## Background
An operator that rents service robots to hotels, and repairs them itself, needs an indoor delivery robot with two compartments. Staff load a compartment and enter a room number. The robot drives there, lets the guest take the goods and returns to its dock. It shares corridors and lifts with guests who may lean on it, bump it or spill a drink in it.

## Goals
- Two separately locked compartments of at least 20 and 15 litres, 10 kg each, with openings between 400 and 1,100 mm above the floor.
- Each opens by itself within 4 s. When closing, its leading edge pushes with 50 N at most.
- 1.2 m/s on the level, ramps of 1 in 10 and thresholds of 15 mm, fully loaded.
- Eight hours on a charge.
- Half a litre of spilt drink stays inside.
- A technician changes the battery on site within 15 minutes.

## Constraints
- At most 650 by 650 mm and 1,250 mm high over everything, closed; 75 kg empty. It turns round within a 750 mm circle.
- It stands on the ramp without power, yet staff can free it and push it away with a flat battery.
- It stops before a stair edge from full speed, and has an emergency stop to IEC 60204-1.
- Near the floor it senses touch all round, at 40 N or less.
- Empty, it withstands a steady side push of 100 N at 1 m height.
- It charges at the operator's 24 V docks: two level electrodes, 136 and 164 mm above the floor, and an infrared beacon at 300 mm.
- Indoor use, wiped down daily.
- 1,000 robots a year. Build cost aim: 4,000 euros each, with tooling spread over the first 2,000.
- The maker is a sheet-metal and plastics shop. It has no press tools, and its largest injection press takes pieces up to 500 mm across. Assembly is by hand.

---

## What the loads say

I allow 62 kg empty and 82 kg loaded, which is 804 N. A 1 in 10 ramp then pulls with 80 N. The hard cases are the threshold, the stop and the side push, because all three depend on how the weight is shared between the wheels.

## Turning in a lift, gripping on a threshold

| Question | Chosen | Alternative | Why it loses |
|---|---|---|---|
| Drive position | two driven wheels in the middle, four castors | driven wheels 150 mm behind the middle, castors ahead | the front corners sweep about 900 mm; the limit is 750 |
| Motor | in the wheel hub | in-line gear motor | 350 mm between the tyres, less a 170 mm battery, leaves 90 mm a side |
| Wheel mounting | sprung | rigid | with six wheels on a rigid frame, a dip lifts the driven ones |
| Doors | hinged on the left | rising shutter | the lower one would cover the upper doorway |
| Large shells | vacuum formed | injection moulded | the base is 524 mm wide; the press takes 500 |

With the axle in the middle, the bumper's corners sweep about 640 mm.

**Tyres.** At a 15 mm edge a 165 mm tyre needs a friction of 0.70 to climb from rest (cos⁻¹ of 67.5/82.5 is 35 degrees). A 125 mm tyre would need 0.86.

**Castors.** These have 75 mm wheels. The tyres carry 356 N at rest, and the leaning rods described below add a third of the thrust, 81 N. At a 15 mm edge the front pair is left with about (804 − 356 − 81) / 2 = 183 N and needs 1.33 × 183 = 243 N of thrust. The motors peak at 2 × 15 / 0.0825 = 364 N.

**Ramp.** It takes 80 × 0.0825 / 2 = 3.3 N m a wheel, of 5 rated.

## Keeping weight on the tyres

Each motor is clamped in an aluminium carrier that slides on two hardened 12 mm rods. The two springs on them give 5.6 N/mm together, with 22 mm of preload. With the module's own weight, each tyre presses with about 178 N, and it can travel 20 mm either way along the rods.

The rods lean back 1 in 3, so a third of the thrust is added to the tyre load. When braking, the same slope eases the lift on the frame.

The wheel stands 50 mm outboard of the rods. If it carries half the loaded robot, each ball bush sees 402 × 50 / 38 / 2 = 264 N from that load, of 410 rated; thrust comes on top, and the two together at 15 N m have to be worked out before release.

Spring-applied brakes of 8 N m hold 2 × 8 / 0.0825 = 194 N without power. Two rear knobs pull them off by cable and twist to lock.

## A cabin on three legs

The laser scanner must see ahead and to both sides, so a 35 mm slot separates base and cabin. Three steel pillars of 22 mm carry the cabin behind the scanner, which keeps about 240 degrees free.

On the pillars stands a bolted frame: a 4 mm steel floor, four 16 mm square uprights, and a 3 mm aluminium shelf and roof. The shells carry none of the goods' weight.

The liners hold about 25 and 18 litres. Each keeps a 30 mm lip under its mouth. With the doors downhill on a 1 in 10 ramp, an 11 mm lip would hold back only about 0.2 litres. The higher one costs 19 mm of doorway and leaves 211 and 142 mm. The liner's lower screws sit 20 mm above the lip's edge, so that a spill doesn't leak through their holes.

## Doors that seal but don't squeeze

Both doors turn on one 8 mm pin that goes in from above. The lower gasket, 5,740 mm² at 4 kPa, pushes back with about 23 N at 155 mm from the hinge, or 3.6 N m. A 1 N m worm motor alone would be too weak, so the crank stops near dead centre, where the door gets 4.1 times its torque.

A clutch slips at 1.35 N m. That limits the free edge to 1.35 × 4.1 / 0.332 = 17 N. A sprung bolt locks each door, and only a latched door reads as shut.

## Stopping in time

The stop is category 1: the drive brakes at 1.4 m/s², then the brakes close. From 1.2 m/s this takes 0.51 m, plus 0.12 m for 0.1 s of delay. Four floor sensors look 0.67 m beyond the castors.

The bumper ring slides 5 mm fore and aft against four springs, 5.8 N/mm together, so it needs 29 N at the end of its travel. A safety edge round it senses 25 N from any side.

## Materials and processes at 1,000 a year

| Pieces | Material | Process | What it asks of the shape |
|---|---|---|---|
| Bottom plate, deck, cabin floor | mild steel S235 | laser, bend, powder coat | threads cut in the sheet |
| Castor mounts, brackets, levers, hinge blocks | mild steel S235 | laser, bend where needed, zinc | flat blanks |
| Tray, shelf, roof, drive plates, fascias, door pans | aluminium 5052-H32 | laser, bend where needed | pressed-in nuts where the sheet is thin |
| Carriers, rod yokes | aluminium 6061-T6 | sawn, milled | cuts that can be reached from above or below |
| Posts, uprights | aluminium 6061-T6 | cut from bar, tapped | a thread in each end |
| Base and cabin shells, rim, bumper | ABS | vacuum formed, routed | draft; half shells lean 2.6 degrees from the seam |
| Liners | HDPE | rotationally moulded, routed | even wall, large radii |
| Door skins, pods, lid, trim | ABS | injection moulded | draft, thin ribs |
| Windows, light lenses | PC | injection moulded | 2.5 mm wall |
| Spring seats | acetal | injection moulded | draft |
| Clutch hubs | brass C360 | turned | round |
| Gaskets, screen tape | foam | die cut | flat |

The cost aim decides this split. Sheet parts need no dies of their own, and forming tools for the big shells cost far less than moulds. Injection moulds go to pieces that need ribs, bosses or an exact edge, and to the 8,000 spring seats.

## Bought units and cables

I buy the hub motors with brakes, castors, ball bushes, door motors, latches, sensors, computers, screen and a 25.2 V, 30 Ah battery.

The motor cables hang with slack for the suspension. Two trunks climb at the rear, behind the scanner's view, pass the cabin floor in grommets and are clipped to the shelf.

## Building and servicing it

1. Castors and posts go on the bottom plate. The sprung drives are closed on the bench and set on it.
2. The bumper is lowered over them, then the deck with its electronics, then battery, sensors and base shells.
3. The cabin frame, liners, door drives and doors follow, then the hinge pin, cabin shells and lid.

For a new battery, four screws free the rear base shell, whose contacts and dock sensor are then unplugged. Two more free the pack, which is unplugged and slides out rearward. A wheel motor comes out downward after four screws, once its cables are free.

## Check against the brief

- **Size:** met, 566 × 574 × 1,095 mm of 650 × 650 × 1,250; turning circle about 640 mm of 750. Both are to be checked again with the castors farther out.
- **Mass:** met by estimate, 62 kg of 75; to be weighed.
- **Compartments:** met, about 25 and 18 litres for 20 and 15; openings from 513 to 975 mm, within 400 to 1,100. Between the uprights, 10 kg bends a 240 mm strip of the 3 mm shelf with 98 × 352 / 4 / 360 = 24 N/mm², of about 190 at yield; the lower liner stands on 4 mm steel.
- **Doors:** met, 2.5 s of 4 and 17 N of 50. Latching is to be tested: 4.1 N m at rated torque leaves little over the gasket's 3.6 N m. If the bolt doesn't drop, the gasket must be softer.
- **Speed and ramp:** met, 1.2 m/s at 139 rpm, where 200 W at 5 N m allow about 380; 3.3 N m of 5.
- **Threshold:** thrust met, 243 N of 364; grip to be tested. From rest, 15 mm needs a friction of 0.70; a slow run-up helps, and tyres that still slip need a softer tread.
- **Eight hours:** to be tested; 756 Wh lasts 8.4 h at an estimated 90 W. That counts on a full pack, which the dock can't give yet, and leaves 5% for wear; the measured draw must set the pack's size.
- **Holding and freeing:** met, 194 N against 80; two knobs free it.
- **Stair edge:** to be tested; 0.63 m against 0.67 is a thin margin. The floor sensors must be aimed farther out, beyond the longest stop measured with a full load on a slippery floor; their flatter beams may read dark floors less surely, and must still tell the crest of a 1 in 10 ramp from a stair.
- **Emergency stop:** laid out as category 1; to be tested. The standard wants yellow round the red head; the lid there is grey and needs a yellow ring.
- **Touch:** met, 25 N at the edge, 29 N at the end of the bumper's travel, of 40 allowed.
- **Side push:** missed. The empty robot turns over at about 90 N at best. On the castors alone it resists 608 × 0.134 = 81 N m, or 608 × 0.110 = 67 N m with their wheels swung inward, and the springs add a little. The castors must move out to at least 100 / 608 + 0.024 + 0.02 = 0.21 m from the middle, where the last 0.02 m is my estimate of how far the weight shifts in a lean of 3 degrees on the springs; a push test must confirm it. That takes a wider base and more of the corridor; its fit within 650 mm and the 750 mm circle has to be worked out.
- **Spill:** met at rest, about 3 litres on the level. On a 1 in 10 ramp with the doors downhill, the 30 mm lip holds 30 × 123 / 2 × 320 mm³, about 0.6 litres, even when a stop at 1.4 m/s² steepens that slope to 1 in 4.1; the surge is to be tested.
- **Dock:** heights met, contacts at 136 and 164 mm, receiver at 300 mm. Charging is missed: a pack of 25.2 V nominal needs about 29 V to fill, and the robot has no converter to raise 24 V. A charger that steps both up and down must go between contacts and pack, because an empty pack, at 7 × 3 = 21 V, lies below the dock's voltage; its room and heat have to be worked out.
- **Battery change:** to be tested.
- **Daily wiping:** not shown. The buttons are IP65 and tape seals the screen, but some cleaners craze ABS and PC; both must be tried with those that the hotels use.
- **Cost:** not costed. Formed shells, laser-cut sheet and bought drives serve it; parts, labour and tooling must be priced against the 4,000 euros before release.

Another weak spot remains. If the battery trips under way, the brakes close with no ramp, and the empty robot nods about 3 degrees on its springs. At that 3.1 m/s² and tilt the lip holds only about 0.4 litres. A reserve supply must be added that keeps the servo drive and the brake coils live until the drive has stopped the robot at its usual 1.4 m/s².

The model below doesn't have the castors farther out, the floor sensors' farther aim, the charger, the reserve supply or the yellow ring yet. These five hold up its release; the surge must be tested before the liner moulds are ordered.

design.py (build123d, millimetres) builds the pieces and their assembly, and ends with product, the parts list, where each made piece names the folder of its shop programs. Part 1 of 5:

FILE: design.py
"""Hotel delivery robot: a sprung two-wheel base on four castors carries a cabin with two compartments behind powered doors."""
import functools
import math

from build123d import *

# The front is toward -y; the origin lies on the floor between the drive wheels.

SIDES = (-1, 1)
FRONT, REAR = -1, 1
ON_BASE = (Align.CENTER, Align.CENTER, Align.MIN)
HANGING = (Align.CENTER, Align.CENTER, Align.MAX)
CLEAR = {3: 3.4, 4: 4.5, 5: 5.5, 6: 6.6, 8: 9}  # clearance holes, ISO 273 medium
CLINCH_HOLE = {3: 4.2, 4: 5.4, 5: 6.4}  # holes for self-clinching nuts and standoffs
TAP_DRILL = {3: 2.5, 4: 3.3, 5: 4.2, 6: 5, 8: 6.8}
TAP_DEPTH = {4: 11, 5: 15, 6: 15, 8: 20}

# ---- Skin. A row is a level section: z, half width, length to the front and to the rear, fullness at the front and at the rear (2 is round).
WALL = 3
SEAM = 0.8
SEAM_DRAFT = 2.6  # each half shell leans in from the side seam
BOND = 0.1
TRIM = 2.5  # wall of the moulded panels and lenses
BASE_ROWS = [(112, 262, 260, 260, 3.6, 3.6), (214, 261, 257, 257, 3.2, 3.3), (316, 257, 252, 252, 2.6, 2.9), (418, 253, 246, 246, 2.2, 2.6)]
BASE_BOTTOM = 87
BASE_TUCK = (52, 6)  # below the crease the shell runs inward: drop, inset
SHOULDER_Z, SHOULDER_R = 403, 12
CABIN_ROWS = [(440, 249, 242, 243, 2.15, 2.6), (520, 235, 227, 237, 2.55, 2.9), (600, 219, 212, 231, 3.5, 3.5), (680, 209, 202, 227, 4.8, 4.1), (760, 207, 198, 225, 5.7, 4.5),
              (840, 209, 197, 225, 5.8, 4.6), (920, 212, 197, 225, 5.8, 4.6), (1000, 214, 198, 225, 5.8, 4.6), (1080, 214, 198, 225, 5.8, 4.6), (1160, 214, 198, 225, 5.8, 4.6)]
CABIN_BOTTOM = 456
BROW_Y, BROW_Z, LID_SLOPE = -198, 1026, 11
CABIN_TOP = 1055
LID_PLANE = Plane(Location((0, BROW_Y, BROW_Z), (LID_SLOPE, 0, 0)))
RIM_ROW, RIM_BOTTOM, RIM_R = (455, 247, 240, 242, 2.2, 2.65), 438, 12
NECK = [(-222, -72, 30), (222, -72, 30), (178, 120, 120), (48, 227, 40), (-48, 227, 40), (-178, 120, 120)]  # hides the cabin supports
NECK_BOTTOM = 417
RIM_SCREWS = [(s * x, y) for s in SIDES for x, y in ((192, -112), (100, 204))]
BUMPER_ROW, BUMPER_BOTTOM, BUMPER_R = (84, 274, 278, 278, 3.35, 3.35), 45, 9
SAFETY_EDGE = [(52, 5), (55, 8), (63, 9), (71, 7.5), (74, 4)]  # rubber band round the bumper: z, and how far it stands out

# ---- Front details as seen from the front: x, z and corner radius; right halves only
PANEL_HALF, PANEL_BOTTOM = 84, 114
EYE_Z, EYE_HOLE = 300, 14
EYE = [(0, -15, 30), (34, 0, 5), (0, 15, 30)]
CAMERA_OPENING_Z, CAMERA_OPENING, EYE_OPENING = 247, (104, 32), 20  # the depth camera looks through the panel under the bezel
STRIP_HOLDER = [(85, 116, 2), (107, 116, 2), (111, 205, 400), (127, 305, 3), (85, 301, 2)]
STRIP_LENS = [(86, 126, 4), (105, 126, 4), (108, 284, 14), (86, 284, 6)]
STRIP_X, STRIP_Z, STRIP_BOARD_Y = 96, 205, -238
GRILLE_INNER, GRILLE_Z, GRILLE_PITCH, GRILLE_SLOT, GRILLE_SLANT = 102, 311, 9.5, 4, 7
GRILLE_ENDS = [130, 138, 144, 149, 152, 154, 155, 156, 156]
DOOR_HALF, DOOR_GAP = 177, 3
DOOR_OUTLINES = {"lower": [(DOOR_HALF, 475, 12), (DOOR_HALF, 757, 4), (50, 757, 6), (0, 743.5, 60)],
                 "upper": [(0, 805, 60), (50, 792, 6), (DOOR_HALF, 792, 4), (DOOR_HALF, 1003, 3), (138, 1003.5, 120), (80, 1014, 4), (61, 997.5, 6), (0, 1006, 200)]}  # the top edge runs level at its corners to clear the swing
BAND = [(49, 761, 1), (190, 761, 4), (190, 788, 4), (49, 788, 1)]
BAND_X, BAND_Z, BAND_END, BAND_BOARD_Y = 100, 774.5, -161, -181
BAND_SLOT = (112, 128, 12)  # middle, length, height
OVAL = [(0, -28.5, 50), (48, -14, 3), (48, 14, 3), (0, 28.5, 50)]
OVAL_WINDOW = [(0, -21, 50), (45, -11, 4), (45, 11, 4), (0, 23, 50)]
OVAL_HOLE = 30
BROW_WINDOW = [(0, 1010, 200), (59, 1001.5, 4), (70, 1025, 1)]
BROW_GAP = [(48, 990, 0), (66, 1034, 0)]
PEG_D, PEG_L, PEG_HOLE = 2, 2, 2.2  # pegs locate the bonded trim
PEGS = {"panel": [(0, 130), (0, 370)], "eye": [(s * 16, EYE_Z) for s in SIDES], "holder": [(96, 120), (114, 294)], "strip": [(104, 180), (104.5, 260)],
        "band": [(66, 784.5), (140, 784.5)], "oval": [(s * 36, BAND_Z) for s in SIDES], "window": [(s * 25, BAND_Z) for s in SIDES]}
POD_Y, POD_Z, POD_R, POD_X, POD_DRAFT, POD_EDGE = -77, 960, 44, 247, 8, 6
POD_SLOPE = ((POD_X, 990), (218, 1036))  # the face that carries the light
POD_WINDOW = (221, 240, 910.2, 973)  # from x, to x, bottom, top
POD_BOTTOM, POD_LENS_HALF = 911, 50.8  # small flats at the gates
POD_LENS = [(234, 997, 0), (252, 998, 0), (232, 1029, 0), (213, 1030, 0)]
POD_LAMP_Z, POD_LAMP_SLOT, POD_LEAD_HOLE = 1013, (54, 6), 16
POD_EYE = (230, 962, 12)  # x, z and diameter of the sensor's opening
POD_BOSSES, POD_SCREW_HOLE = [(-22, 982), (22, 982), (0, 930)], 4.8
LID_EDGE, LID_HEIGHT = 9, 24
LID_INSIDE_R = WALL / 2  # where the top meets the edge, the step and the pockets
PLINTH_HALF, PLINTH_FRONT = 153, 51
RIDGE, REAR_SLOPE = (33, 1095), 6
SCREEN = (294, 178, 1.2)  # cover glass
SCREEN_BODY = (283, 169, 7)  # 12
SCREEN_AT, SCREEN_PLAY = 144, (1.4, 1.8)
SCREEN_WINDOW = (SCREEN_BODY[0] + SCREEN_PLAY[0], SCREEN_BODY[1] + SCREEN_PLAY[1])
SCREEN_TAPE = 0.5  # double-sided acrylic foam: it seals the glass, and takes up the lid's growth with heat
TERRACE, TERRACE_SLOPE = (160, 54), 2  # the buttons' step drains over the rear edge: width, and length ahead of the buttons
TERRACE_PLANE = Plane(Location((0, 184, 1064), (-TERRACE_SLOPE, 0, 0)))
LID_SCREWS, POCKET_FLOOR, LID_WASHER = [(s * 130, y) for y in (70, 164) for s in SIDES], 1044, 0.8  # sunk, on sealing washers
LID_FEET, LID_FOOT = [(s * 174, -100) for s in SIDES], (8, 1.4)  # crossed ribs that take a push on the screen
BUTTON_X, BUTTON_HOLE, STOP_HOLE = 54, 19.2, 16.2  # stop button hole to IEC 60947-5-1
SCANNER_Y, SCANNER_HOLE = -194, 76
STAY_AT = (146, -143)
SUPPORTS = [(-185, -45), (185, -45), (0, 204)]
SUPPORT_D = 22
TRUNKS, TRUNK_HOLE = [(-28, 204), (28, 204)], 20
VENT_X, VENT_Z, VENT = 52, 250, (64, 4, 8, 7)  # rear air slots: length, width, pitch, count
CONTACT_Z, CONTACT_OPENING = 150, (92, 52)
DOCK_SENSOR_Z, DOCK_SENSOR_D, DOCK_SENSOR_L, DOCK_SENSOR_HOLE = 300, 18, 18, 18.5
LINER_WALL, LINER_DRAFT, LINER_R, LINER_EDGE, LINER_HALF, LINER_SCREW_X = 3, 1, 24, 8, 166, 151
LINER_FRONT, LINER_BACK = -136.5, 194
LINER_HEIGHTS = {"lower": 254, "upper": 185}
LINER_PAD, LINER_PAD_YS = (240, 20, 10), (-42, 42, 132)
SEAM_SCREW_Y, SHELL_HOLE = 16, 5
REAR_SCREW_X = {"deck": 130, "floor": 60, "shelf": 60, "roof": 60}  # every plate backs the rear shells, where staff push
SHELL_SCREW_Z = {"deck": 229, "floor": 494, "shelf": 808, "roof": 1034}

# ---- Sheet metal: inside bend radius by thickness
BEND_R = {0.5: 1.5, 2: 2, 2.5: 2.5, 3: 4, 4: 4, 6: 8, 8: 10, 10: 12}
TAB_W, TAB_GAP = 20, 0.3  # a flat tab meets the curved shell with its edges

# ---- Chassis
PLATE_Z, PLATE_T, PLATE = 38, 6, [(246, 140, 10), (100, 224, 0)]  # a quarter of its outline
PLATE_TOP = PLATE_Z + PLATE_T
PLATE_CORNER_R, PLATE_BREAK = 2, 0.4  # hands lift the robot by this plate: its points are rounded, and its edges broken on both faces
DECK_Z, DECK_T, DECK = 208, 4, (400, 440, 48)
DECK_TOP = DECK_Z + DECK_T
POSTS, POST_D = [(s * 176, e * 102) for s in SIDES for e in SIDES], 16
GROMMETS, GROMMET_HOLE, MOTOR_CLIP_Y = [(-126, -64), (126, -64), (-70, 200)], 20, -28
TRACK, TYRE_D, TYRE_W = 400, 165, 50  # 6.5 inch hub motor
AXLE_Z, AXLE_D, AXLE_FLATS, AXLE_OUT = TYRE_D / 2, 16, 14, 70
STATOR_D, STATOR_BORE, STACK, STATOR_SLOTS, POLE_PAIRS, ROTOR_BORE = 108, 24, 28, 27, 15, 122
WHEEL_BEARING, BEARING_SPAN = (37, 20, 9), 28
BRAKE_D, BRAKE_AT, BRAKE_L, BRAKE_HUB, BRAKE_DISC = 90, 28, 19, 32, (76, 3)  # on the outer end of the axle
CORE_WAY, CORE_EXIT, CORE_EXITS_AT = 5, 4, (9.5, 42)  # in the axle, for the cores of encoder and brake
BRAKE_PIVOT, BRAKE_PIN, BRAKE_ARM, BRAKE_EYE_R = (50, 44), 3, (3, 12), 95  # its hand release: pivot by radius and along the axle, thickness and width of the lever
PULL_X, PULL_Y, PULL_Z, PULL_TAB_W, DECK_NOTCH = 162, 200, 185, 22, (146, 186)  # a knob for each brake, on a tab at the deck's rear corner
PULL_BODY, PULL_THREAD, PULL_STEM, PULL_STROKE = (16, 28), (10, 12), 6, 8  # diameters and lengths
PULL_KNOB, PULL_REACH, PULL_OPENING, WIRE_HOLE = (20, 30), 64, 24, 2.5
ROD_X, ROD_SPAN, ROD_STAGGER, ROD_D, ROD_L = 150, 90, 30, 12, 161
RAKE = math.degrees(math.atan(ROD_STAGGER / ROD_SPAN))  # the rods lean back 1 in 3: a third of the thrust presses the tyres down, and braking eases their lift on the frame
DROOP, BUMP = 20, 20  # loaded, a 20 mm step takes 310 N of thrust with 460 N on the tyres, and then 12 of the droop
BUFFER_D, BUFFER_BORE, BUFFER_T = 20, ROD_D - 0.4, 4  # stretched on the rod
ROD_SOCKET, SOCKET_DEPTH, ROD_SPOT, ROD_HEAD_HOLE = ROD_D + 0.04, 6, (11, 2), 14
ROD_FREE = ROD_L - 2 * SOCKET_DEPTH
YOKE, YOKE_LAND, YOKE_CABLE_WAY, YOKE_NOTCH = (55, 130, 16), (46, 6.5), 32, (22, 60)  # lands and notch end 22 inboard of the rods
YOKE_SCREWS, YOKE_DOWELS, DOWEL, DOWEL_HOLES = [(-30, e * 44) for e in SIDES], [(-30, e * 57) for e in SIDES], (5, 12), {"yoke": 4.98, "plate": 5.03}
CARRIER, CARRIER_STEP, CARRIER_LIP, LIP_BORE = (32, 120, 70), 28, 2, 14  # its height along each rod; the rear end stands higher by the stagger
BALL_BUSH, BALL_BUSH_BORE, BORE_LEAD_IN = (21, ROD_D + 0.04, 30), 21.02, 0.5  # LM12UU, in an H7 bore
BUSH_SPACER = (20, 15, CARRIER[2] - CARRIER_LIP - 2 * BALL_BUSH[2])
AXLE_SLOT = (AXLE_D + 0.1, AXLE_FLATS - 0.5)  # the axle stands 0.5 proud, so that the cap grips its flats
CAP, CAP_SCREWS = (32, 50, 10), (16, 32)
CARRIER_AT = BUFFER_T + DROOP  # along a rod, from the lower yoke
CARRIER_TOP = CARRIER_AT + CARRIER[2]
SPRING_SEAT_H, SPRING_SEAT_FLANGE, SEAT_D, SEAT_BORE = (ROD_FREE - CARRIER_TOP - BUMP - BUFFER_T) / 2, 3, 29, ROD_D + 0.3
# 2.8 N/mm: with its own weight, 178 N on each wheel. At full droop 6 N is left, so the rods are in their sockets before the upper yoke meets the springs
WHEEL_SPRING = dict(wire=2.2, outer=27, active_coils=5.5, free_length=71, fitted_length=ROD_FREE - CARRIER_TOP - 2 * SPRING_SEAT_FLANGE)
CASTOR_AT, CASTOR_WELL = (134, 196), 130  # as far out as they can swivel inside the bumper; all four stay down to 2.5 m/s2
CASTORS = [(s * CASTOR_AT[0], e * CASTOR_AT[1]) for s in SIDES for e in SIDES]
MOUNT_T, MOUNT_TURN, MOUNT_LEGS, MOUNT_LEG_W, MOUNT_SCREW_R, MOUNT_RIM = 4, 70, (-60, 0, 60), 34, 86, 3  # the middle leg points inboard
BUMPER_TRAVEL, BUMPER_PIN, BUMPER_PLAY = 5, 8, 1
BUMPER_OPENING = [(251, 58, 6), (231, 58, 6), (231, 97, 6), (212, 97, 6), (212, 140, 10), (200, 214, 10), (118, 252, 10), (98, 216, 10)]  # a quarter of it, round brake, tyre and castor mount
EDGE_LEAD, EDGE_LEAD_HOLE = (94, -240, 63), 5
BUMPER_POSTS = [(s * 234, e * 120) for s in SIDES for e in SIDES]
BUMPER_UNDER = BUMPER_ROW[0] - WALL
LUG_Y, LUG_W, LUG_T, NOSE_W = 261, 160, 4, 108
LUG_SCREWS = [(s * 40, e * 242) for s in SIDES for e in SIDES]
SPRING_X, SPRING_Y, SPRING_Z, SPRING_TAB_W = 67, 239, 62, 16
BUMPER_SPRING = dict(wire=0.9, outer=9.2, active_coils=8, free_length=30, fitted_length=LUG_Y - SPRING_Y)  # four together trip at 20 N
SWITCH_XS, SWITCH_Y = (-37, 17), LUG_Y - 15.2
FLOOR_SENSOR, FLOOR_SENSOR_EARS, FLOOR_SENSOR_DIP, FLOOR_OPENING = (16, 20, 12), 28, 28, (10, 16)
FLOOR_MASTS = {FRONT: (60, -214, 16), REAR: (128, 198, 10)}  # x, y and splay: each beam meets the floor 0.67 m beyond its castor and 0.1 m outside it
FLOOR_MAST, FLOOR_MAST_HEAD, FLOOR_MAST_FEET = (24, 112), 38, [(0, 14), (0, 26)]
BATTERY, BATTERY_Y, BATTERY_Z, BOX_T = (170, 268, 92), 38, 106, 2  # set back, against the weight of the doors
BATTERY_END = BATTERY_Y + BATTERY[1] / 2
BATTERY_SCREWS, BATTERY_SCREW_Z, BATTERY_PLUG, BATTERY_PLUG_Z = (-14, 14), 94, 8, 170
TRAY, TRAY_Y, TRAY_T = (216, 326, 20), 15, 2  # its corners clear the screws of the castor posts
TRAY_TOP = DECK_TOP + TRAY_T
TRAY_SCREWS = [(s * 100, y) for s in SIDES for y in (-76, 68)]
FAN_Y = TRAY_Y + TRAY[1] / 2 + 2 * TRAY_T + 2
COMPUTER, COMPUTER_Y, COMPUTER_EARS = (130, 96, 44), -96, (146, 70)
SERVO, SERVO_Y, SERVO_EARS = (130, 97, 31), 16, (144, 70)
BRACKET_T = 2
SENSOR_WALL_Y, SENSOR_BRACKET_W, SCANNER_Z, SCANNER_SCREWS = -218, 90, 376, (44, 20)
SCANNER_STEP = (60, 21, 80)  # ledge, riser, tail
SENSOR_FEET, SENSOR_FOOT_W = [(s * 32, y) for s in SIDES for y in (-202, -178)], 76
CAMERA, CAMERA_SCREWS, CAMERA_SCREW_Z, CAMERA_TAB_W = (90, 25, 24), 45, 8, 17
CAMERA_BEND_Z, CAMERA_AT, CAMERA_DIP, CAMERA_LEAD_Z = 244, 13, 20, 257  # it sees the floor from 0.2 m ahead of the bumper
TILT_SCREWS, CAMERA_PLUG_WAY = [(s * CAMERA_SCREWS / 2, 230) for s in SIDES], (36, 36)
EYE_CAMERA, EYE_CAMERA_SCREWS, EYE_BARREL = (32, 22, 24), 24, (12, 37)
STAY_Y, STAY_W, SPEAKER_Z, SPEAKER_FLANGE = -168, 52, 350, 0.8
STAY_FEET = [(s * 15, -150) for s in SIDES]
CONTACT_PLATE, CONTACT_PITCH, CONTACT_W, CONTACT_T, CONTACT_CROWN, CONTACT_SCREW_X = (112, 68, 3), 28, 12, 0.5, 18, -38

# ---- Cabin frame
FLOOR_TOP, FLOOR_T = 470, 4
SHELF_TOP, PANEL_T = 790, 3
ROOF_Z = 1013
ROOF_TOP = ROOF_Z + PANEL_T
SPACER = 25
UPRIGHT, UPRIGHT_X, UPRIGHT_YS = 16, 176, (LINER_FRONT + 8, 112)
UPRIGHTS = [(s * UPRIGHT_X, y) for y in UPRIGHT_YS for s in SIDES]
SHELF_SCREW_Z = 772
SILLS = {"lower": FLOOR_TOP, "upper": SHELF_TOP}
LINTELS = {"lower": SHELF_TOP - 2 * PANEL_T - SPACER, "upper": ROOF_Z - PANEL_T}  # undersides of the drive plates
DOORS = tuple(SILLS)
DRIVE_SCREWS = [(s * 158, y) for s in SIDES for y in (-96, -36)]
FASCIA_T, OPENING_HALF, OPENING_SILL, OPENING_HEAD = 2, 135, 43, 35  # the sill leaves the liner a lip of 30 mm
FASCIA_Y, FASCIA_HALF = LINER_FRONT - FASCIA_T, UPRIGHT_X + UPRIGHT / 2
GASKET_W, GASKET_T, GASKET_SQUEEZE = 6, 6, 1.6  # open-cell polyurethane, 4 kPa at most at this squeeze: 3.6 N m on the lower door
TOP_CAMERA_Y, TOP_CAMERA_AT, TOP_CAMERA_DIP, TOP_CAMERA_FEET = -159, 9, 15, [(s * 20, -124) for s in SIDES]
BROW_STAY_X, BROW_STAY_W, BROW_STAY_SCREW = 82, 34, 42
SCREEN_COMPUTER, SCREEN_COMPUTER_AT, SCREEN_COMPUTER_EARS = (84, 60, 18), (-64, 34), (98, 44)

# ---- Doors and their drives; heights count from the underside of the drive plate
PIVOT, DOOR_SWING = (-155, -173), 100
PAN_T, PAN_HALF, PAN_DROP = 2.5, 147, 14
PAN_Y = FASCIA_Y - GASKET_T + GASKET_SQUEEZE
PIN_D, PIN_L, PIN_LEAD_IN, KEEPER_L = 8, ROOF_Z - FLOOR_TOP + FLOOR_T + 2, 1.5, 20  # one pin for both doors
BLOCK_T, BLOCK_HUB, BLOCK_NOSE, BLOCK_SCREWS, COUNTERSINK = 8, 14.5, 11, [(28, -8), (58, -8)], 9  # for ISO 10642 M4
HINGE_HOLE, HINGE_EDGE = PIN_D + 0.2, 7.5
DOOR_STOP_D, DOOR_STOP_H, DOOR_STOP_R, DOOR_STOP_BEARING = 10, 10, 24, 10
BUSH_D, BUSH_TIGHT, BUSH_BORE, BUSH_COLLAR, BUSH_COLLAR_D = 10, 0.08, PIN_D + 0.2, 4.6, 13
BUSH_L = BUSH_COLLAR + BLOCK_T
DOOR_PIN, MOTOR_AT = (-111, -163), (-90, -84)
CRANK_R, CRANK_SHUT, CRANK_OPEN, VANE_R, VANE_BEARING, LEVER_T = 38, 55, -82, 30, 168, 3  # shut lies near dead centre, where the door gets four times the crank's torque
CRANK_PIN = (MOTOR_AT[0] + CRANK_R * math.cos(math.radians(CRANK_SHUT)), MOTOR_AT[1] + CRANK_R * math.sin(math.radians(CRANK_SHUT)))
LINK_L, LINK_BOW, LINK_PIN_D, LINK_PIN_L, LINK_WASHER = math.dist(DOOR_PIN, CRANK_PIN), 11, 5, 3.2, 0.8
LINK_HOLE = LINK_PIN_D + 0.03  # the crank runs on, taking up the play, until the bolt has dropped
HUB_D, HUB_H, HUB_BORE, HUB_THREAD, HUB_SPIGOT, HUB_SCREW_Z, DISC_H = 16, 13, 6.02, 10, 9.5, 8.5, 1
SENSOR_R, SENSOR_SCREWS = 33, (0, 8)
LATCH_AT, LATCH, LATCH_SCREWS, BOLT, BOLT_OUT, BOLT_STROKE = (92, -120.5), (28, 27, 20), (20, 20), 8, 9, 7
BOLT_Z = LEVER_T / 2 - PAN_DROP
STRIKER_SCREWS, STRIKER_SETTING = [(112, -160), (126, -160)], 3
DOOR_SWITCH_AT, SWITCH_GAP = (125, -106), 2  # it sees the striker over the last 5 mm, where the bolt is either pushed back or in its catch
RIB_T, RIB_H, RIB_X, RIB_L, RIB_DRAFT = 1.8, 10, 58, 60, 0.6  # ribs of the skin that lap inside the pan's flanges
GLUE_LINE = 1.5  # elastic polyurethane: it takes up the scatter of the bends, and the skin's growth with heat
KEY_L, KEY_H, KEY_NOTCH, KEY_LEAD_IN = 7, 5, (2.5, 6), 1.5  # three keys centre the skin in notches of the flanges
PINCH_STRIP = (-154, -142, 1)  # inside the jamb on the hinge side: from y, to y, thickness

# ---- Boards: size, middle, and where their connectors stand on them
BOARD_T, BOARD_LIFT, BOARD_MARGIN, BOARD_HOLE, LIGHT_BOARD_HOLE = 1.6, 6, 5, 3.2, 2.4
POWER_BOARD = dict(size=(120, 90), at=(-42, 126), z=TRAY_TOP + BOARD_LIFT, fuse=(-46, 19),
                   plugs=dict(battery=(-40, 36), drive=(-40, -36), charge=(-4, 37), cabin=(20, 37), fan=(42, 38), motion=(52, 0), computer=(40, -38), brakes=(-8, -38)))
MOTION_BOARD = dict(size=(70, 90), at=(66, 126), z=TRAY_TOP + BOARD_LIFT,
                    plugs=dict(power=(-28, 0), battery=(-28, -22), drive=(-14, -38), computer=(10, -38), front=(28, -16), rear=(28, 16), strips=(0, 38), dock=(-16, 38),
                               edge=(-14, -28), front_floor=(10, -28), rear_floor=(16, 38)))
DOOR_BOARD = dict(size=(116, 76), at=(62, 36), z=ROOF_TOP + BOARD_LIFT - 1,
                  plugs=dict(upper=(-24, -31), lower=(24, -31), band=(52, -12), pods=(52, 14), trunk=(32, 30), buttons=(-6, 31), screen=(-52, 0), pinch=(-52, -18)))
STRIP_BOARD = dict(length=160, width=12, holes=148, lamps=8, pitch=18, plug=54)
BAND_BOARD = dict(length=108, width=12, holes=80, lamps=7, pitch=16, plug=8)

# ---- Bought units from the catalogue
CASTOR_D = 75  # wheel diameter
CASTOR_W = 25  # tread width
CASTOR_H = 100  # total height, floor to plate top
CASTOR_PL = 60  # plate length
CASTOR_PW = 60  # plate width
CASTOR_PT = 2.5  # plate thickness
CASTOR_HX = 48  # bolt holes apart, along the plate's length
CASTOR_HY = 48  # bolt holes apart, along its width
CASTOR_HOLE = 6.3  # bolt hole
CASTOR_OFF = 24  # axle behind the swivel axis
CASTOR_HUB = 32  # hub length, between the fork's legs
CASTOR_AXLE = 8  # axle bolt
CASTOR_T = 2.5  # fork sheet thickness
CASTOR_RACE = 43  # diameter of the swivel bearing
CASTOR_RH = 9  # height of the swivel bearing
DOOR_MOTOR_BOX_L = 46  # gearbox length
DOOR_MOTOR_BOX_W = 32  # gearbox width
DOOR_MOTOR_BOX_H = 25  # gearbox height
DOOR_MOTOR_END = 14.5  # from the shaft to the gearbox's far end
DOOR_MOTOR_MOTOR = 24.4  # motor diameter
DOOR_MOTOR_MOTOR_L = 31  # motor length
DOOR_MOTOR_SHAFT = 6  # output shaft's diameter
DOOR_MOTOR_OUT = 14  # shaft beyond the mounting face
DOOR_MOTOR_FLAT = 5.5  # shaft across its flat
DOOR_MOTOR_FLAT_L = 11  # length of the flat
DOOR_MOTOR_BACK = 0  # shaft beyond the other side (0 = one shaft end)
DOOR_MOTOR_BOSS = 10  # diameter of the bush round the shaft
DOOR_MOTOR_BOSS_H = 0.8  # height of that bush
DOOR_MOTOR_HX = 33  # fixing holes, along the gearbox
DOOR_MOTOR_HY = 18  # fixing holes, across
DOOR_MOTOR_SCREW = 3  # fixing thread, metric coarse
DOOR_MOTOR_DEEP = 5  # depth of the thread
BUMP_SWITCH_L = 27.8  # body length
BUMP_SWITCH_H = 15.9  # body height
BUMP_SWITCH_T = 10.3  # body thickness
BUMP_SWITCH_HOLE = 3.1  # mounting holes
BUMP_SWITCH_HX = 22.2  # holes' distance along the body
BUMP_SWITCH_HY = 10.3  # holes' distance across the body
BUMP_SWITCH_PLUNGER = 6.3  # plunger's place along the body, from its middle
BUMP_SWITCH_FREE = 10.75  # plunger's top above the body's middle, free
BUMP_SWITCH_TAB = 4.8  # width of the push-on terminals
BUMP_SWITCH_TAB_T = 0.5  # terminals' thickness
BUMP_SWITCH_TAB_L = 8  # terminals' length
BUMP_SWITCH_HINGE = -11.5  # lever's hinge along the body, from its middle
BUMP_SWITCH_TILT = 6.89  # lever's slope when free
BUMP_SWITCH_SWING = 6.8  # lever's travel
BUMP_SWITCH_LEVER = 50  # lever's length from its hinge to its tip or to the roller's axis
BUMP_SWITCH_ROLLER = 0  # roller's diameter, 0 for a plain lever
SPEAKER_W = 40  # frame's width, both ways
SPEAKER_DEEP = 18  # depth behind the flange
SPEAKER_CUT = 37  # cut-out
SPEAKER_PITCH = 33  # between the screw holes, both ways
SPEAKER_HOLE = 3.2  # screw hole
SPEAKER_TRAY = 8  # basket depth
SPEAKER_MAG = 30  # magnet diameter
SPEAKER_MAG_T = 6  # magnet thickness
SPEAKER_MAG_ID = 14  # magnet's hole
SPEAKER_PLATE = 2  # thickness of each steel plate at the magnet
FAN_S = 60  # side of the square frame
FAN_T = 25  # depth of the frame
FAN_P = 50  # pitch of the four screw holes
FAN_HOLE = 4.3  # screw hole
FAN_FL = 4  # thickness of each of the two flanges
FAN_BORE = 57  # air duct's inner diameter
FAN_HUB = 31  # rotor hub's diameter
FAN_BLADES = 7  # blades
FAN_ARMS = 3  # struts that hold the motor
FAN_ARM = 3  # depth of the struts
FAN_WIRE = 1.2  # lead's outer diameter
STOP_BUTTON_D = 16  # threaded body in the hole
STOP_BUTTON_COLLAR = 20  # collar diameter
STOP_BUTTON_COLLAR_H = 5  # collar height
STOP_BUTTON_HEAD = 30  # mushroom head diameter
STOP_BUTTON_HEAD_H = 14  # head height
STOP_BUTTON_RISE = 27  # head's top above the panel, without a key
STOP_BUTTON_TRAVEL = 4  # travel to the latch
STOP_BUTTON_KEY_D = 0  # lock barrel in the head, 0 for twist release
STOP_BUTTON_PANEL = 2  # panel thickness that it is drawn for
STOP_BUTTON_MAX_PANEL = 3.5  # thickest panel
STOP_BUTTON_NUT = 20  # fixing ring diameter
STOP_BUTTON_NUT_H = 4  # fixing ring height
STOP_BUTTON_DEEP = 28  # depth behind the panel's front, without solder tabs
STOP_BUTTON_BLOCK_W = 8.8  # width of one contact block
STOP_BUTTON_BLOCK_L = 17.8  # length of the contact blocks
STOP_BUTTON_BLOCKS = 2  # contact blocks side by side
STOP_BUTTON_SCREW = 0  # head of a terminal screw, turned from behind (0: solder tabs)
STOP_BUTTON_TERM_W = 2.8  # solder tab's width (0: screw terminals)
STOP_BUTTON_TERM_T = 0.5  # solder tab's thickness
STOP_BUTTON_TERM_L = 6  # solder tab's length
PUSH_BARREL = 19  # barrel thread, major diameter
PUSH_HEAD = 22  # head diameter
PUSH_HEAD_H = 2  # head height
PUSH_BUTTON = 14.5  # button diameter
PUSH_RAISE = 0.3  # how far the button stands above the head
PUSH_TRAVEL = 2.5  # button travel
PUSH_THREAD_L = 16  # threaded length behind the panel's front
PUSH_DEPTH = 30  # depth behind the panel's front, without the tabs
PUSH_TABS = [[-4.75, 0], [0, 0], [4.75, 0]]  # tabs' places, x and y
PUSH_TAB_L = 7  # tab length
PUSH_NUT = 22  # nut across flats
PUSH_PANEL = 2  # panel thickness for which the nut is drawn
PUSH_RING = []  # diameter of the light ring, on lit sizes
CLIP_D = 7  # diameter of the cable or bundle that it holds
CLIP_W = 10  # width of the band
CLIP_T = 1.2  # thickness of the band
CLIP_BEND = 1  # inner radius of the upper leg's bend
CLIP_HOLE = 4.4  # screw hole
CLIP_HX = 11.5  # from the cable's axis to the screw
CLIP_END = 16.5  # from the cable's axis to the legs' end


# ================================================================ Shapes shared by several pieces

def tan(degrees):
    return math.tan(math.radians(degrees))


def outline(corners):
    """A face in XY through corners (x, y, radius)."""
    face = Face(Wire.make_polygon([c[:2] for c in corners]))
    if face.normal_at().Z < 0:
        face = Face(Wire.make_polygon([c[:2] for c in corners[::-1]]))
    for x, y, radius in corners:
        if radius:
            face = face.fillet_2d(radius, [face.vertices().sort_by_distance((x, y, 0))[0]])
    return face


def whole(half, up=0):
    """Corners of a symmetric outline from those of its right half."""
    return [(x, z + up, r) for x, z, r in half + [(-x, z, r) for x, z, r in half[::-1] if x]]


def all_round(quarter):
    """Corners of an outline that is symmetric both ways, from those of its right rear quarter."""
    return whole([(x, -y, r) for x, y, r in quarter[::-1]] + quarter)


def grown(face, by):
    return Face(face.outer_wire().offset_2d(by)) if by else face


def sharp_corners(part):
    """The upright edges of a part at which its faces don't blend."""
    def kink(edge):
        normals = [face.normal_at(edge.center()) for face in part.faces() if edge in face.edges()]
        return normals[0].get_angle(normals[-1])
    return [edge for edge in part.edges().filter_by(Axis.Z) if kink(edge) > 5]


def from_front(face, back=-100):
    """What lies behind an outline that is seen from the front."""
    return Solid.extrude(Plane.XZ.offset(300) * face, (0, 300 + back, 0))


def block(x0, x1, y0, y1, z0, z1):
    return Solid.make_box(abs(x1 - x0), abs(y1 - y0), abs(z1 - z0), Plane((min(x0, x1), min(y0, y1), min(z0, z1))))


def plan(row, inset=0, z=None, seam=True):
    """One level section of the skin, moved inward by inset; without a seam its halves blend."""
    level, half, front, rear, front_full, rear_full = row
    halves = []
    for side, length, full in ((FRONT, front, front_full), (REAR, rear, rear_full)):
        def point(turn):
            c, s = math.cos(turn), abs(math.sin(turn))
            reach = (abs(c) ** full + s ** full) ** (-1 / full)
            return Vector((half - length * reach * s * tan(SEAM_DRAFT)) * reach * c, side * length * reach * s, level if z is None else z)
        points = []
        for k in range(33):
            turn = k * math.pi / 32
            along = (point(turn + 0.001) - point(turn - 0.001)).normalized() if 0 < k < 32 else Vector(0, side * math.cos(turn))
            points.append(point(turn) - Vector(along.Y, -along.X) * side * inset)
        halves.append(points)
    if seam:
        return Face(Wire([Edge.make_spline(points, parameters=list(range(33))) for points in halves]))
    return Face(Wire([Edge.make_spline(halves[1][:-1] + halves[0][:0:-1], periodic=True, parameters=list(range(65)))]))


def on_skin(body, origin, direction):
    """Where a ray from inside leaves a body: a plane there, with its z pointing out."""
    point, normal = max(body.find_intersection_points(Axis(origin, direction)), key=lambda hit: hit[0].dot(Vector(direction)))
    level = Vector(0, 0, 1).cross(normal)
    return Plane(point, level if level.length > 0.5 else (1, 0, 0), normal)


@functools.cache
def base_body(side, inset=0):
    """The front or rear half of the base, solid."""
    crease, (drop, tuck) = BASE_ROWS[0], BASE_TUCK
    shoulder = Plane(Location((0, side * BASE_ROWS[-1][2], SHOULDER_Z - inset), (-side * SEAM_DRAFT, 0, 0)))
    with BuildPart() as body:
        loft([plan(row, inset) for row in BASE_ROWS])
        loft([plan(crease, inset + tuck, crease[0] - drop), plan(crease, inset)])
        add(block(-300, 300, side * SEAM / 2, side * 300, 0, 500), mode=Mode.INTERSECT)
        split(bisect_by=shoulder, keep=Keep.BOTTOM)
        top = body.faces().sort_by(Axis.Z)[-1]
        fillet(top.edges().sort_by(SortBy.LENGTH)[-1], SHOULDER_R - inset)
    return body.part


@functools.cache
def cabin_body(inset=0):
    with BuildPart() as body:
        loft([plan(row, inset) for row in CABIN_ROWS])
    return body.part


def front_body(inset):
    return base_body(FRONT, inset)


def overlay(body, room, layer=0, pegs=()):
    """The part inside room of a wall that is bonded on a body; layer 1 lies on layer 0."""
    under = BOND + layer * (TRIM + BOND)
    with BuildPart() as wall:
        add(room)
        add(body(-under - TRIM), mode=Mode.INTERSECT)
        add(body(-under), mode=Mode.SUBTRACT)
        for seat in peg_seats(body(-under), pegs):
            with Locations(seat.offset(1)):
                Cone(PEG_D / 2 - 0.1, PEG_D / 2, PEG_L + 1, align=HANGING)
    return wall.part


def peg_seats(body, pegs, sides=(1,)):
    """Where pegs pass the front of a body."""
    return [Plane(on_skin(body, (s * x, -100, z), (0, -1, 0)).origin, z_dir=(0, -1, 0)) for s in sides for x, z in pegs]


def base_peg_seats():
    return peg_seats(front_body(0), PEGS["panel"]) + peg_seats(front_body(0), PEGS["holder"], SIDES)


def cabin_peg_seats():
    return peg_seats(cabin_body(), PEGS["oval"]) + peg_seats(cabin_body(), PEGS["band"], SIDES)


@functools.cache
def shell_seats(level, side):
    """Where the screws of a half shell bear, at the level of one plate."""
    body, z = base_body(side) if level == "deck" else cabin_body(), SHELL_SCREW_Z[level]
    seats = [on_skin(body, (0, side * SEAM_SCREW_Y, z), (s, 0, 0)) for s in SIDES]
    if side == REAR:
        seats += [on_skin(body, (s * REAR_SCREW_X[level], 100, z), (0, 1, 0)) for s in SIDES]
    return seats


@functools.cache
def stay_seats():
    return [on_skin(base_body(FRONT), (s * STAY_AT[0], STAY_AT[1], 300), (0, 0, 1)) for s in SIDES]


def pierce(seats, diameter, depth=2 * WALL):
    """Holes under seats, in the piece that is being built."""
    with Locations(*[seat.offset(1) for seat in seats]):
        Cylinder(diameter / 2, depth + 1, align=HANGING, mode=Mode.SUBTRACT)


def holes(points, diameter):
    """Round holes in the sketch that is being drawn."""
    with Locations(*points):
        Circle(diameter / 2, mode=Mode.SUBTRACT)


def grid(x, y, across, along):
    return [(x + i * across / 2, y + j * along / 2) for i in SIDES for j in SIDES]


def mirrored(part):
    with BuildPart() as other:
        add(part)
        mirror(about=Plane.YZ, mode=Mode.REPLACE)
    return other.part


def bent(at, toward, thickness, angle, base=Plane.XY):
    """A bend starts at a point of the sheet's underside and runs toward a bearing in degrees; a positive angle folds it up.
    Gives the plane before it, its axis, and the plane after it, with its origin at the bend's end and y running on outward."""
    start = Plane(base.location * Location((*at, 0), (0, 0, toward - 90)))
    lift = thickness + BEND_R[thickness] if angle > 0 else -BEND_R[thickness]
    axis = Axis(start.from_local_coords((0, 0, lift)), start.x_dir * math.copysign(1, angle))
    return start, axis, Plane(start.location * Location((0, 0, lift), (angle, 0, 0)) * Pos(0, 0, -lift))


def flange(at, toward, width, thickness, length, angle=90, base=Plane.XY, corner=3):
    """Bends a flange onto the sheet that is being built, and gives its plane."""
    start, axis, leg = bent(at, toward, thickness, angle, base)
    revolve(start * Face(Wire.make_polygon([(-width / 2, 0, 0), (width / 2, 0, 0), (width / 2, 0, thickness), (-width / 2, 0, thickness)])), axis, abs(angle))
    if length:
        extrude(leg * outline(whole([(width / 2, 0, 0), (width / 2, length, corner)])), amount=thickness)
    return leg


def shell_tabs(level, z, thickness):
    """Tongues of the plate that is being built, bent up to lie inside the shells at their screws."""
    for seat in shell_seats(level, FRONT) + shell_seats(level, REAR):
        screw, out = seat.offset(-WALL - TAB_GAP).origin - Vector(0, 0, z), seat.z_dir
        level_out, radius = Vector(out.X, out.Y).normalized(), thickness + BEND_R[thickness]
        rise = (screw.Z - radius * (1 + out.Z)) / seat.y_dir.Z
        start = screw - seat.y_dir * rise - out * radius
        toward = math.degrees(math.atan2(out.Y, out.X))
        extrude(Plane((start.X, start.Y, 0), level_out) * outline([(-62, -TAB_W / 2, 0), (0, -TAB_W / 2, 0), (0, TAB_W / 2, 0), (-62, TAB_W / 2, 0)]), amount=thickness)
        flange((start.X, start.Y), toward, TAB_W, thickness, rise + 8, 90 + math.degrees(math.asin(out.Z)))
        pierce([Plane(screw, z_dir=out)], 4 if level in ("deck", "floor") else CLINCH_HOLE[4], thickness + 1)


def down(points, z):
    """Seats of screws that point down."""
    return [Plane((x, y, z)) for x, y in points]


def up(points, z):
    return [Plane((x, y, z), (1, 0, 0), (0, 0, -1)) for x, y in points]


def facing(points, y, side=FRONT):
    """Seats at (x, z) whose screw heads face the front or the rear."""
    return [Plane((x, y, z), (-side, 0, 0), (0, side, 0)) for x, z in points]


def behind(seats, grip):
    """Seats of the nuts on screws."""
    return [Plane(seat.offset(-grip).origin, seat.x_dir, -seat.z_dir) for seat in seats]


def polar(centre, radius, degrees):
    return centre[0] + radius * math.cos(math.radians(degrees)), centre[1] + radius * math.sin(math.radians(degrees))


def turned(*corners):
    """Revolves a section of corners (radius, z) in the piece that is being built."""
    revolve(Plane.XZ * Face(Wire.make_polygon(corners)), Axis.Z)


def tapped_end(z, way, size):
    """A blind tapped hole on the axis of the piece that is being built, running up (1) or down (-1) from z."""
    pierce([Plane((0, 0, z), z_dir=(0, 0, -way))], size, TAP_DEPTH[size])
    pierce([Plane((0, 0, z), z_dir=(0, 0, -way))], TAP_DRILL[size], TAP_DEPTH[size] + 3)


# ================================================================ Skin: formed and routed shells

@functools.cache
def bumper_body(inset=0):
    top, low = BUMPER_ROW[0], BUMPER_BOTTOM - 10
    with BuildPart() as body:
        loft([plan(BUMPER_ROW, inset - (top - low) * tan(3), low, seam=False), plan(BUMPER_ROW, inset - inset * tan(3), top - inset, seam=False)])
        fillet(body.faces().sort_by(Axis.Z)[-1].edges(), BUMPER_R - inset)
    return body.part


def bumper_openings():
    with BuildSketch() as openings:
        add(outline(all_round(BUMPER_OPENING)))
        with Locations(*BUMPER_POSTS):
            SlotCenterToCenter(2 * BUMPER_TRAVEL + BUMPER_PLAY, BUMPER_PIN + BUMPER_PLAY, rotation=90)  # they only guide: the steel lugs end the travel
    return openings.sketch


def edge_lead_seats():
    x, y, z = EDGE_LEAD
    return peg_seats(bumper_body(), [(x, z)]) + down([(x, y)], BUMPER_ROW[0])


def make_bumper():
    with BuildPart() as bumper:
        add(bumper_body())
        add(bumper_body(WALL), mode=Mode.SUBTRACT)
        split(bisect_by=Plane.XY.offset(BUMPER_BOTTOM))
        extrude(bumper_openings(), amount=BUMPER_ROW[0] + 1, mode=Mode.SUBTRACT)
        pierce([Plane((x, y, BUMPER_ROW[0])) for x, y in LUG_SCREWS], CLEAR[4])
        pierce(edge_lead_seats(), EDGE_LEAD_HOLE)
    return bumper.part


def floor_openings(side):
    """Slots for the beams of the floor sensors, in the sketch that is being drawn."""
    beams = [on_skin(base_body(side, WALL / 2), seat.origin, seat.z_dir).origin for seat in floor_sensor_seats() if seat.origin.Y * side > 0]
    with Locations(*[(beam.X, beam.Z) for beam in beams]):
        add(outline(all_round([(FLOOR_OPENING[0] / 2, FLOOR_OPENING[1] / 2, 4)])))


def base_front_openings():
    with BuildSketch() as openings:
        floor_openings(FRONT)
        with Locations((0, EYE_Z)):
            Circle(EYE_OPENING / 2)
        with Locations((0, CAMERA_OPENING_Z)):
            RectangleRounded(*CAMERA_OPENING, 8)
        for s in SIDES:
            with Locations((s * STRIP_X, STRIP_Z)):
                SlotOverall(STRIP_BOARD["length"] + 2, 13, rotation=90)
            for k, end in enumerate(GRILLE_ENDS):
                run = end - GRILLE_INNER
                with Locations((s * (GRILLE_INNER + run / 2), GRILLE_Z + k * GRILLE_PITCH + run / 2 * tan(GRILLE_SLANT))):
                    SlotCenterToCenter(run, GRILLE_SLOT, rotation=s * GRILLE_SLANT)
    return openings.sketch


def base_rear_openings():
    length, width, pitch, count = VENT
    with BuildSketch() as openings:
        with Locations((0, CONTACT_Z)):
            RectangleRounded(*CONTACT_OPENING, 5)
        with Locations(*[(s * VENT_X, VENT_Z) for s in SIDES]), GridLocations(1, pitch, 1, count):
            SlotOverall(length, width)
        with Locations(*[(s * PULL_X, PULL_Z) for s in SIDES]):
            Circle(PULL_OPENING / 2)
        floor_openings(REAR)
    return openings.sketch


def shoulder_openings(side):
    """Notches through which a base shell slides past the scanner and the cabin supports."""
    with BuildSketch() as openings:
        if side == FRONT:
            with Locations((0, SCANNER_Y)):
                Circle(SCANNER_HOLE / 2)
                Rectangle(SCANNER_HOLE, 8 - SCANNER_Y, align=(Align.CENTER, Align.MIN))
            with Locations(*[(x, y / 2) for x, y in SUPPORTS[:2]]):
                SlotCenterToCenter(-SUPPORTS[0][1], SUPPORT_D + 6, rotation=90)
        else:
            with Locations((0, SUPPORTS[2][1] / 2)):
                RectangleRounded(2 * TRUNKS[1][0] + 32, SUPPORTS[2][1] + 32, 10)
    return openings.sketch


def dock_sensor_seat():
    return on_skin(base_body(REAR), (0, 100, DOCK_SENSOR_Z), (0, 1, 0)).offset(BOND / 2)


def base_shell(side, openings):
    with BuildPart() as shell:
        add(base_body(side))
        add(base_body(side, WALL), mode=Mode.SUBTRACT)
        split(bisect_by=Plane.XY.offset(BASE_BOTTOM))
        extrude(Plane.XZ * openings, amount=300, dir=(0, side, 0), mode=Mode.SUBTRACT)
        extrude(Plane.XY.offset(SHOULDER_Z - 8) * shoulder_openings(side), amount=30, mode=Mode.SUBTRACT)
        pierce(shell_seats("deck", side) + (stay_seats() if side == FRONT else []), SHELL_HOLE)
        if side == FRONT:
            pierce(base_peg_seats(), PEG_HOLE)
        else:
            pierce([dock_sensor_seat()], DOCK_SENSOR_HOLE)
    return shell.part


def make_base_front_shell():
    return base_shell(FRONT, base_front_openings())


def make_base_rear_shell():
    return base_shell(REAR, base_rear_openings())


@functools.cache
def rim_body(inset=0):
    top, floor = RIM_ROW[0] + 10, RIM_BOTTOM + inset
    with BuildPart() as neck:
        loft([Pos(0, 0, z) * grown(outline(NECK), -inset - 0.5 - (RIM_BOTTOM - z) * tan(4)) for z in (NECK_BOTTOM + inset, floor + 1)])
        fillet(neck.faces().sort_by(Axis.Z)[0].edges(), 6 - inset)
    with BuildPart() as body:
        loft([plan(RIM_ROW, inset + (RIM_ROW[0] - floor) * tan(4), floor, seam=False), plan(RIM_ROW, inset - 10 * tan(4), top, seam=False)])
        fillet(body.faces().sort_by(Axis.Z)[0].edges(), RIM_R - inset)
        add(neck.part)
        fillet([edge for face in body.faces() for wire in face.inner_wires() for edge in wire.edges()], 3 + inset)
    return body.part


def rim_openings():
    with BuildSketch() as openings:
        with Locations(*SUPPORTS[:2]):
            Circle(SUPPORT_D / 2 + 1)
        with Locations(SUPPORTS[2]):
            SlotCenterToCenter(2 * TRUNKS[1][0], SUPPORT_D + 2)
    return openings.sketch


def make_cabin_rim():
    with BuildPart() as rim:
        add(rim_body())
        add(rim_body(WALL), mode=Mode.SUBTRACT)
        split(bisect_by=Plane.XY.offset(RIM_ROW[0]), keep=Keep.BOTTOM)
        extrude(rim_openings(), amount=NECK_BOTTOM + 2 * WALL, mode=Mode.SUBTRACT)
        pierce([Plane((x, y, RIM_BOTTOM + WALL)) for x, y in RIM_SCREWS], SHELL_HOLE)
    return rim.part


def under_lid(lift=0):
    """All that lies under the cabin's top edge, which climbs from the brow and then runs level."""
    knee = BROW_Y + (CABIN_TOP - BROW_Z) / tan(LID_SLOPE)
    corners = [(-300, 0, 0), (300, 0, 0), (300, CABIN_TOP + lift, 0), (knee, CABIN_TOP + lift, 0), (-300, CABIN_TOP + lift - (300 + knee) * tan(LID_SLOPE), 0)]
    return Solid.extrude(Plane.YZ.offset(-300) * outline(corners), (600, 0, 0))


def door_outline(door):
    return outline(whole(DOOR_OUTLINES[door]))


def cabin_front_openings():
    with BuildSketch() as openings:
        add([grown(door_outline(door), DOOR_GAP) for door in DOOR_OUTLINES])
        add(outline(whole(BROW_GAP)))
        with Locations(*[(s * BAND_SLOT[0], BAND_Z) for s in SIDES]):
            SlotOverall(*BAND_SLOT[1:])
        with Locations((0, BAND_Z)):
            Circle(OVAL_HOLE / 2)
    return openings.sketch


@functools.cache
def pod_seats(side):
    """Where the heads of a pod's screws bear inside the shell."""
    return [Plane((on_skin(cabin_body(WALL), (0, POD_Y + y - 3.3, z), (side, 0, 0)).origin.X, POD_Y + y, z), (0, 1, 0), (-side, 0, 0)) for y, z in POD_BOSSES]


def pod_lead_holes():
    return [Plane((s * (CABIN_ROWS[-1][1] + 2), POD_Y + 18, POD_EYE[1]), (0, 1, 0), (s, 0, 0)) for s in SIDES]


def cabin_shell(side):
    with BuildPart() as shell:
        add(block(-300, 300, side * SEAM / 2, side * 290, CABIN_BOTTOM, 1100))
        add(under_lid(), mode=Mode.INTERSECT)
        add(cabin_body(), mode=Mode.INTERSECT)
        add(cabin_body(WALL), mode=Mode.SUBTRACT)
        pierce([seat for level in ("floor", "shelf", "roof") for seat in shell_seats(level, side)], SHELL_HOLE)
    return shell.part

def make_cabin_front_shell():
    with BuildPart() as shell:
        add(cabin_shell(FRONT))
        add([from_front(face) for face in cabin_front_openings().faces()], mode=Mode.SUBTRACT)
        pierce(pod_seats(-1) + pod_seats(1), POD_SCREW_HOLE)
        pierce(pod_lead_holes(), POD_LEAD_HOLE, 14)
        pierce(cabin_peg_seats(), PEG_HOLE)
    return shell.part


def make_cabin_rear_shell():
    return cabin_shell(REAR)


def pan_span(door):
    """Bottom and top of a door's inner panel."""
    return SILLS[door] + BUSH_L, LINTELS[door] - PAN_DROP


def skin_blades(blades, height):
    """Drafted blades on the back of a door's skin, each by x, z and its sizes along them."""
    with BuildPart() as part:
        for x, z, *sizes in blades:
            root = peg_seats(cabin_body(WALL), [(x, z)])[0].origin.Y
            for depth in (-8, 34):
                with BuildSketch(facing([(x, z)], root + depth)[0]):
                    Rectangle(*[size - 2 * depth * tan(RIB_DRAFT) for size in sizes])
            loft()
        add(cabin_body(WALL - 1), mode=Mode.INTERSECT)
        add(Pos(0, height, 0) * cabin_body(WALL), mode=Mode.SUBTRACT)
    return part.part


def door_ribs(door):
    """Six ribs lap inside the pan's flanges, a glue line away from them."""
    (low, high), inset = pan_span(door), PAN_T + GLUE_LINE + RIB_T / 2
    return [(s * RIB_X, z, RIB_L, RIB_T) for s in SIDES for z in (low + inset, high - inset)] + [(s * (PAN_HALF - inset), (low + high) / 2, RIB_T, high - low - 40) for s in SIDES]


def door_keys(door):
    """They lie on the pan's centre lines, in both sides and in the flange away from the band; each is free across its flange."""
    (low, high), inset = pan_span(door), KEY_L / 2 - 1
    return [(s * (PAN_HALF - inset), (low + high) / 2, KEY_L, RIB_T) for s in SIDES] + [(0, low + inset if door == "lower" else high - inset, RIB_T, KEY_L)]


def door_skin(door):
    with BuildPart() as skin:
        add(from_front(door_outline(door)))
        add(cabin_body(), mode=Mode.INTERSECT)
        add(cabin_body(WALL), mode=Mode.SUBTRACT)
        add(skin_blades(door_ribs(door), RIB_H))
        add(skin_blades(door_keys(door), KEY_H))
    return skin.part


def make_lower_door_skin():
    return door_skin("lower")


def make_upper_door_skin():
    return door_skin("upper")


@functools.cache
def liner_body(door, inset=0):
    """A closed tub with a level bottom on z = 0; its ceiling takes the draft of both."""
    sections = []
    for y in (LINER_FRONT + inset, LINER_BACK - inset):
        lean = (y - LINER_FRONT) * tan(LINER_DRAFT)
        half, top, radius = LINER_HALF - lean - inset, LINER_HEIGHTS[door] - 2 * lean - inset, LINER_R - inset
        sections.append(Plane.XZ.offset(-y) * outline(whole([(half, inset, radius), (half, top, radius)])))
    with BuildPart() as body:
        loft(sections)
        fillet(body.faces().sort_by(Axis.Y)[-1].edges(), LINER_R - 2 - inset)
        fillet(body.faces().sort_by(Axis.Y)[0].edges(), LINER_EDGE - inset)
    return body.part


def liner_screws(door):
    """Heights count from the sill."""
    return [(math.copysign(LINER_SCREW_X, x), z) for x, z in fascia_screws(door)]


def liner_seats(door):
    return facing([(x, z - LINER_PAD[2]) for x, z in liner_screws(door)], LINER_FRONT)


def liner_mouth(door):
    return Pos(0, -LINER_PAD[2]) * doorway(door)


def liner(door):
    """Its front wall stays as a rounded lip under the mouth, which keeps half a spilt litre in on a ramp too."""
    with BuildPart() as tub:
        add(liner_body(door))
        add(liner_body(door, LINER_WALL), mode=Mode.SUBTRACT)
        add(from_front(liner_mouth(door)), mode=Mode.SUBTRACT)
        pierce(liner_seats(door), SHELL_HOLE, LINER_WALL + 0.5)
    return tub.part


def make_lower_liner():
    return liner("lower")


def make_upper_liner():
    return liner("upper")


# ================================================================ Skin: mouldings

@functools.cache
def lid_body(inset=0):
    """The lid as a solid, open downward: an upright edge, facets that climb to the screen, a step for the buttons and pockets for the screws."""
    row = CABIN_ROWS[-1]
    foot = outline(whole([(row[1] + 6, -8, 40), (row[1] + 6, 540, 40)]))
    plinth = outline(whole([(PLINTH_HALF, PLINTH_FRONT, 10), (PLINTH_HALF, 470, 10)]))
    with BuildPart() as facets:
        loft([LID_PLANE.offset(LID_EDGE - 3 - inset) * foot, LID_PLANE.offset(LID_HEIGHT - inset) * plinth])
        extrude(LID_PLANE.offset(LID_EDGE - 3 - inset) * foot, amount=-120)
        split(bisect_by=Plane(Location((0, RIDGE[0], RIDGE[1] - inset), (-REAR_SLOPE, 0, 0))), keep=Keep.BOTTOM)
    with BuildPart() as step:
        for rise, more in ((-inset, 2 * inset), (40 - inset, 2 * inset + 30)):
            with BuildSketch(TERRACE_PLANE.offset(rise)):
                RectangleRounded(TERRACE[0] + more, 2 * TERRACE[1] + more, 8 + more / 2)
        loft()
        fillet(step.faces().sort_by(Axis.Z)[0].edges(), 2 + inset)
    with BuildPart() as body:
        loft([plan(row, inset - 2.5, 1010, seam=False), plan(row, inset + 0.5, 1110, seam=False)])
        add(facets.part, mode=Mode.INTERSECT)
        add(step.part, mode=Mode.SUBTRACT)
        with Locations(*[(x, y, POCKET_FLOOR - inset) for x, y in LID_SCREWS]):
            Cone(5.5 + 0.8 * inset, 7.5 + 0.8 * inset, 60 + inset, align=ON_BASE, mode=Mode.SUBTRACT)
    return body.part


def lid_room():
    """The room inside the lid, with its corners rounded."""
    with BuildPart() as room:
        add(lid_body(WALL))
        *_, rear_top, front_top, edge_wall, mouth = room.faces().sort_by(SortBy.AREA)
        borders = rear_top.edges() + front_top.edges() + edge_wall.edges()
        fillet([edge for edge in room.edges() if edge in borders and edge.distance_to(mouth) > WALL], LID_INSIDE_R)
    return room.part


def screen_place():
    return LID_PLANE.location * Pos(0, SCREEN_AT, LID_HEIGHT - SCREEN[2])


def lid_parting(lift):
    """What lies under the lid's edge; its pockets reach lower."""
    with BuildPart() as under:
        add(under_lid(lift))
        with BuildSketch(Plane((0, 122, POCKET_FLOOR - 10))):
            Rectangle(300, 144)
        extrude(amount=50, mode=Mode.SUBTRACT)
    return under.part


def make_lid():
    with BuildPart() as feet:
        for x, y in LID_FEET:
            for turn in (0, 90):
                for rise in (0, 30):
                    with BuildSketch(Plane((x, y, ROOF_TOP + SPACER + rise))):
                        Rectangle(*[size + 2 * rise * tan(0.6) for size in LID_FOOT], rotation=turn)
                loft()
        add(lid_body(1), mode=Mode.INTERSECT)
    with BuildPart() as lid:
        add(lid_body())
        add(lid_parting(SEAM), mode=Mode.SUBTRACT)
        add(lid_room(), mode=Mode.SUBTRACT)
        add(feet.part)
        for (width, length, _), depth in ((SCREEN, SCREEN_TAPE / LID_PLANE.z_dir.Z), (SCREEN_BODY, WALL)):  # rebate for the glass, window for the panel
            face = outline([(x, y, 2) for x, y in (grid(0, 0, width + SCREEN_PLAY[0], length + SCREEN_PLAY[1])[k] for k in (0, 1, 3, 2))])
            extrude(Pos(0, 0, -depth) * screen_place() * face, amount=10, dir=(0, 0, 1), mode=Mode.SUBTRACT)
        pierce(down(LID_SCREWS, POCKET_FLOOR), SHELL_HOLE)
        for x, diameter in ((-BUTTON_X, BUTTON_HOLE), (0, STOP_HOLE), (BUTTON_X, BUTTON_HOLE)):
            with Locations(TERRACE_PLANE.from_local_coords((x, 0, -WALL / 2))):
                Cylinder(diameter / 2, 2 * WALL, mode=Mode.SUBTRACT)
    return lid.part


def make_screen_tape():
    with BuildPart() as tape:
        with BuildSketch():
            RectangleRounded(*SCREEN[:2], 2)
            RectangleRounded(*SCREEN_WINDOW, 2, mode=Mode.SUBTRACT)
        extrude(amount=SCREEN_TAPE)
    return tape.part


def make_camera_panel():
    """Dark, but clear to infrared; it runs over the shoulder to the scanner."""
    with BuildPart() as room:
        with BuildSketch(Plane.XY.offset(PANEL_BOTTOM)):
            add(outline(whole([(PANEL_HALF + 0.4, -280, 0), (PANEL_HALF - 1, SCANNER_Y - 2, 0)])))
            holes([(0, SCANNER_Y)], SCANNER_HOLE)
        extrude(amount=320)
    with BuildPart() as panel:
        add(overlay(front_body, room.part, pegs=PEGS["panel"]))
        pierce(peg_seats(front_body(-BOND - TRIM), PEGS["eye"]), PEG_HOLE)
        pierce([Plane((0, -270, EYE_Z), z_dir=(0, -1, 0))], EYE_HOLE, 30)
    return panel.part


def make_lens_bezel():
    with BuildPart() as bezel:
        add(overlay(front_body, from_front(outline(whole(EYE, EYE_Z))), 1, PEGS["eye"]))
        pierce([Plane((0, -270, EYE_Z), z_dir=(0, -1, 0))], EYE_HOLE, 30)
    return bezel.part


def board_bosses(body, seats):
    """Screw bosses that reach from a light board forward to the back of an overlay."""
    with BuildPart() as bosses:
        with Locations(*seats):
            Cone(2.3, 2.6, 30, align=ON_BASE)
        add(body(-1), mode=Mode.INTERSECT)
        for seat in seats:
            depth = min((on_skin(body(-1), seat.origin, seat.z_dir).origin - seat.origin).length - 1, 18)
            with Locations(seat):
                Cone(0.9, 0.9 - depth * tan(0.5), depth, align=ON_BASE, mode=Mode.SUBTRACT)
    return bosses.part


def strip_seats(side=1):
    return [Plane((side * STRIP_X, STRIP_BOARD_Y, STRIP_Z + s * STRIP_BOARD["holes"] / 2), z_dir=(0, -1, 0)) for s in SIDES]
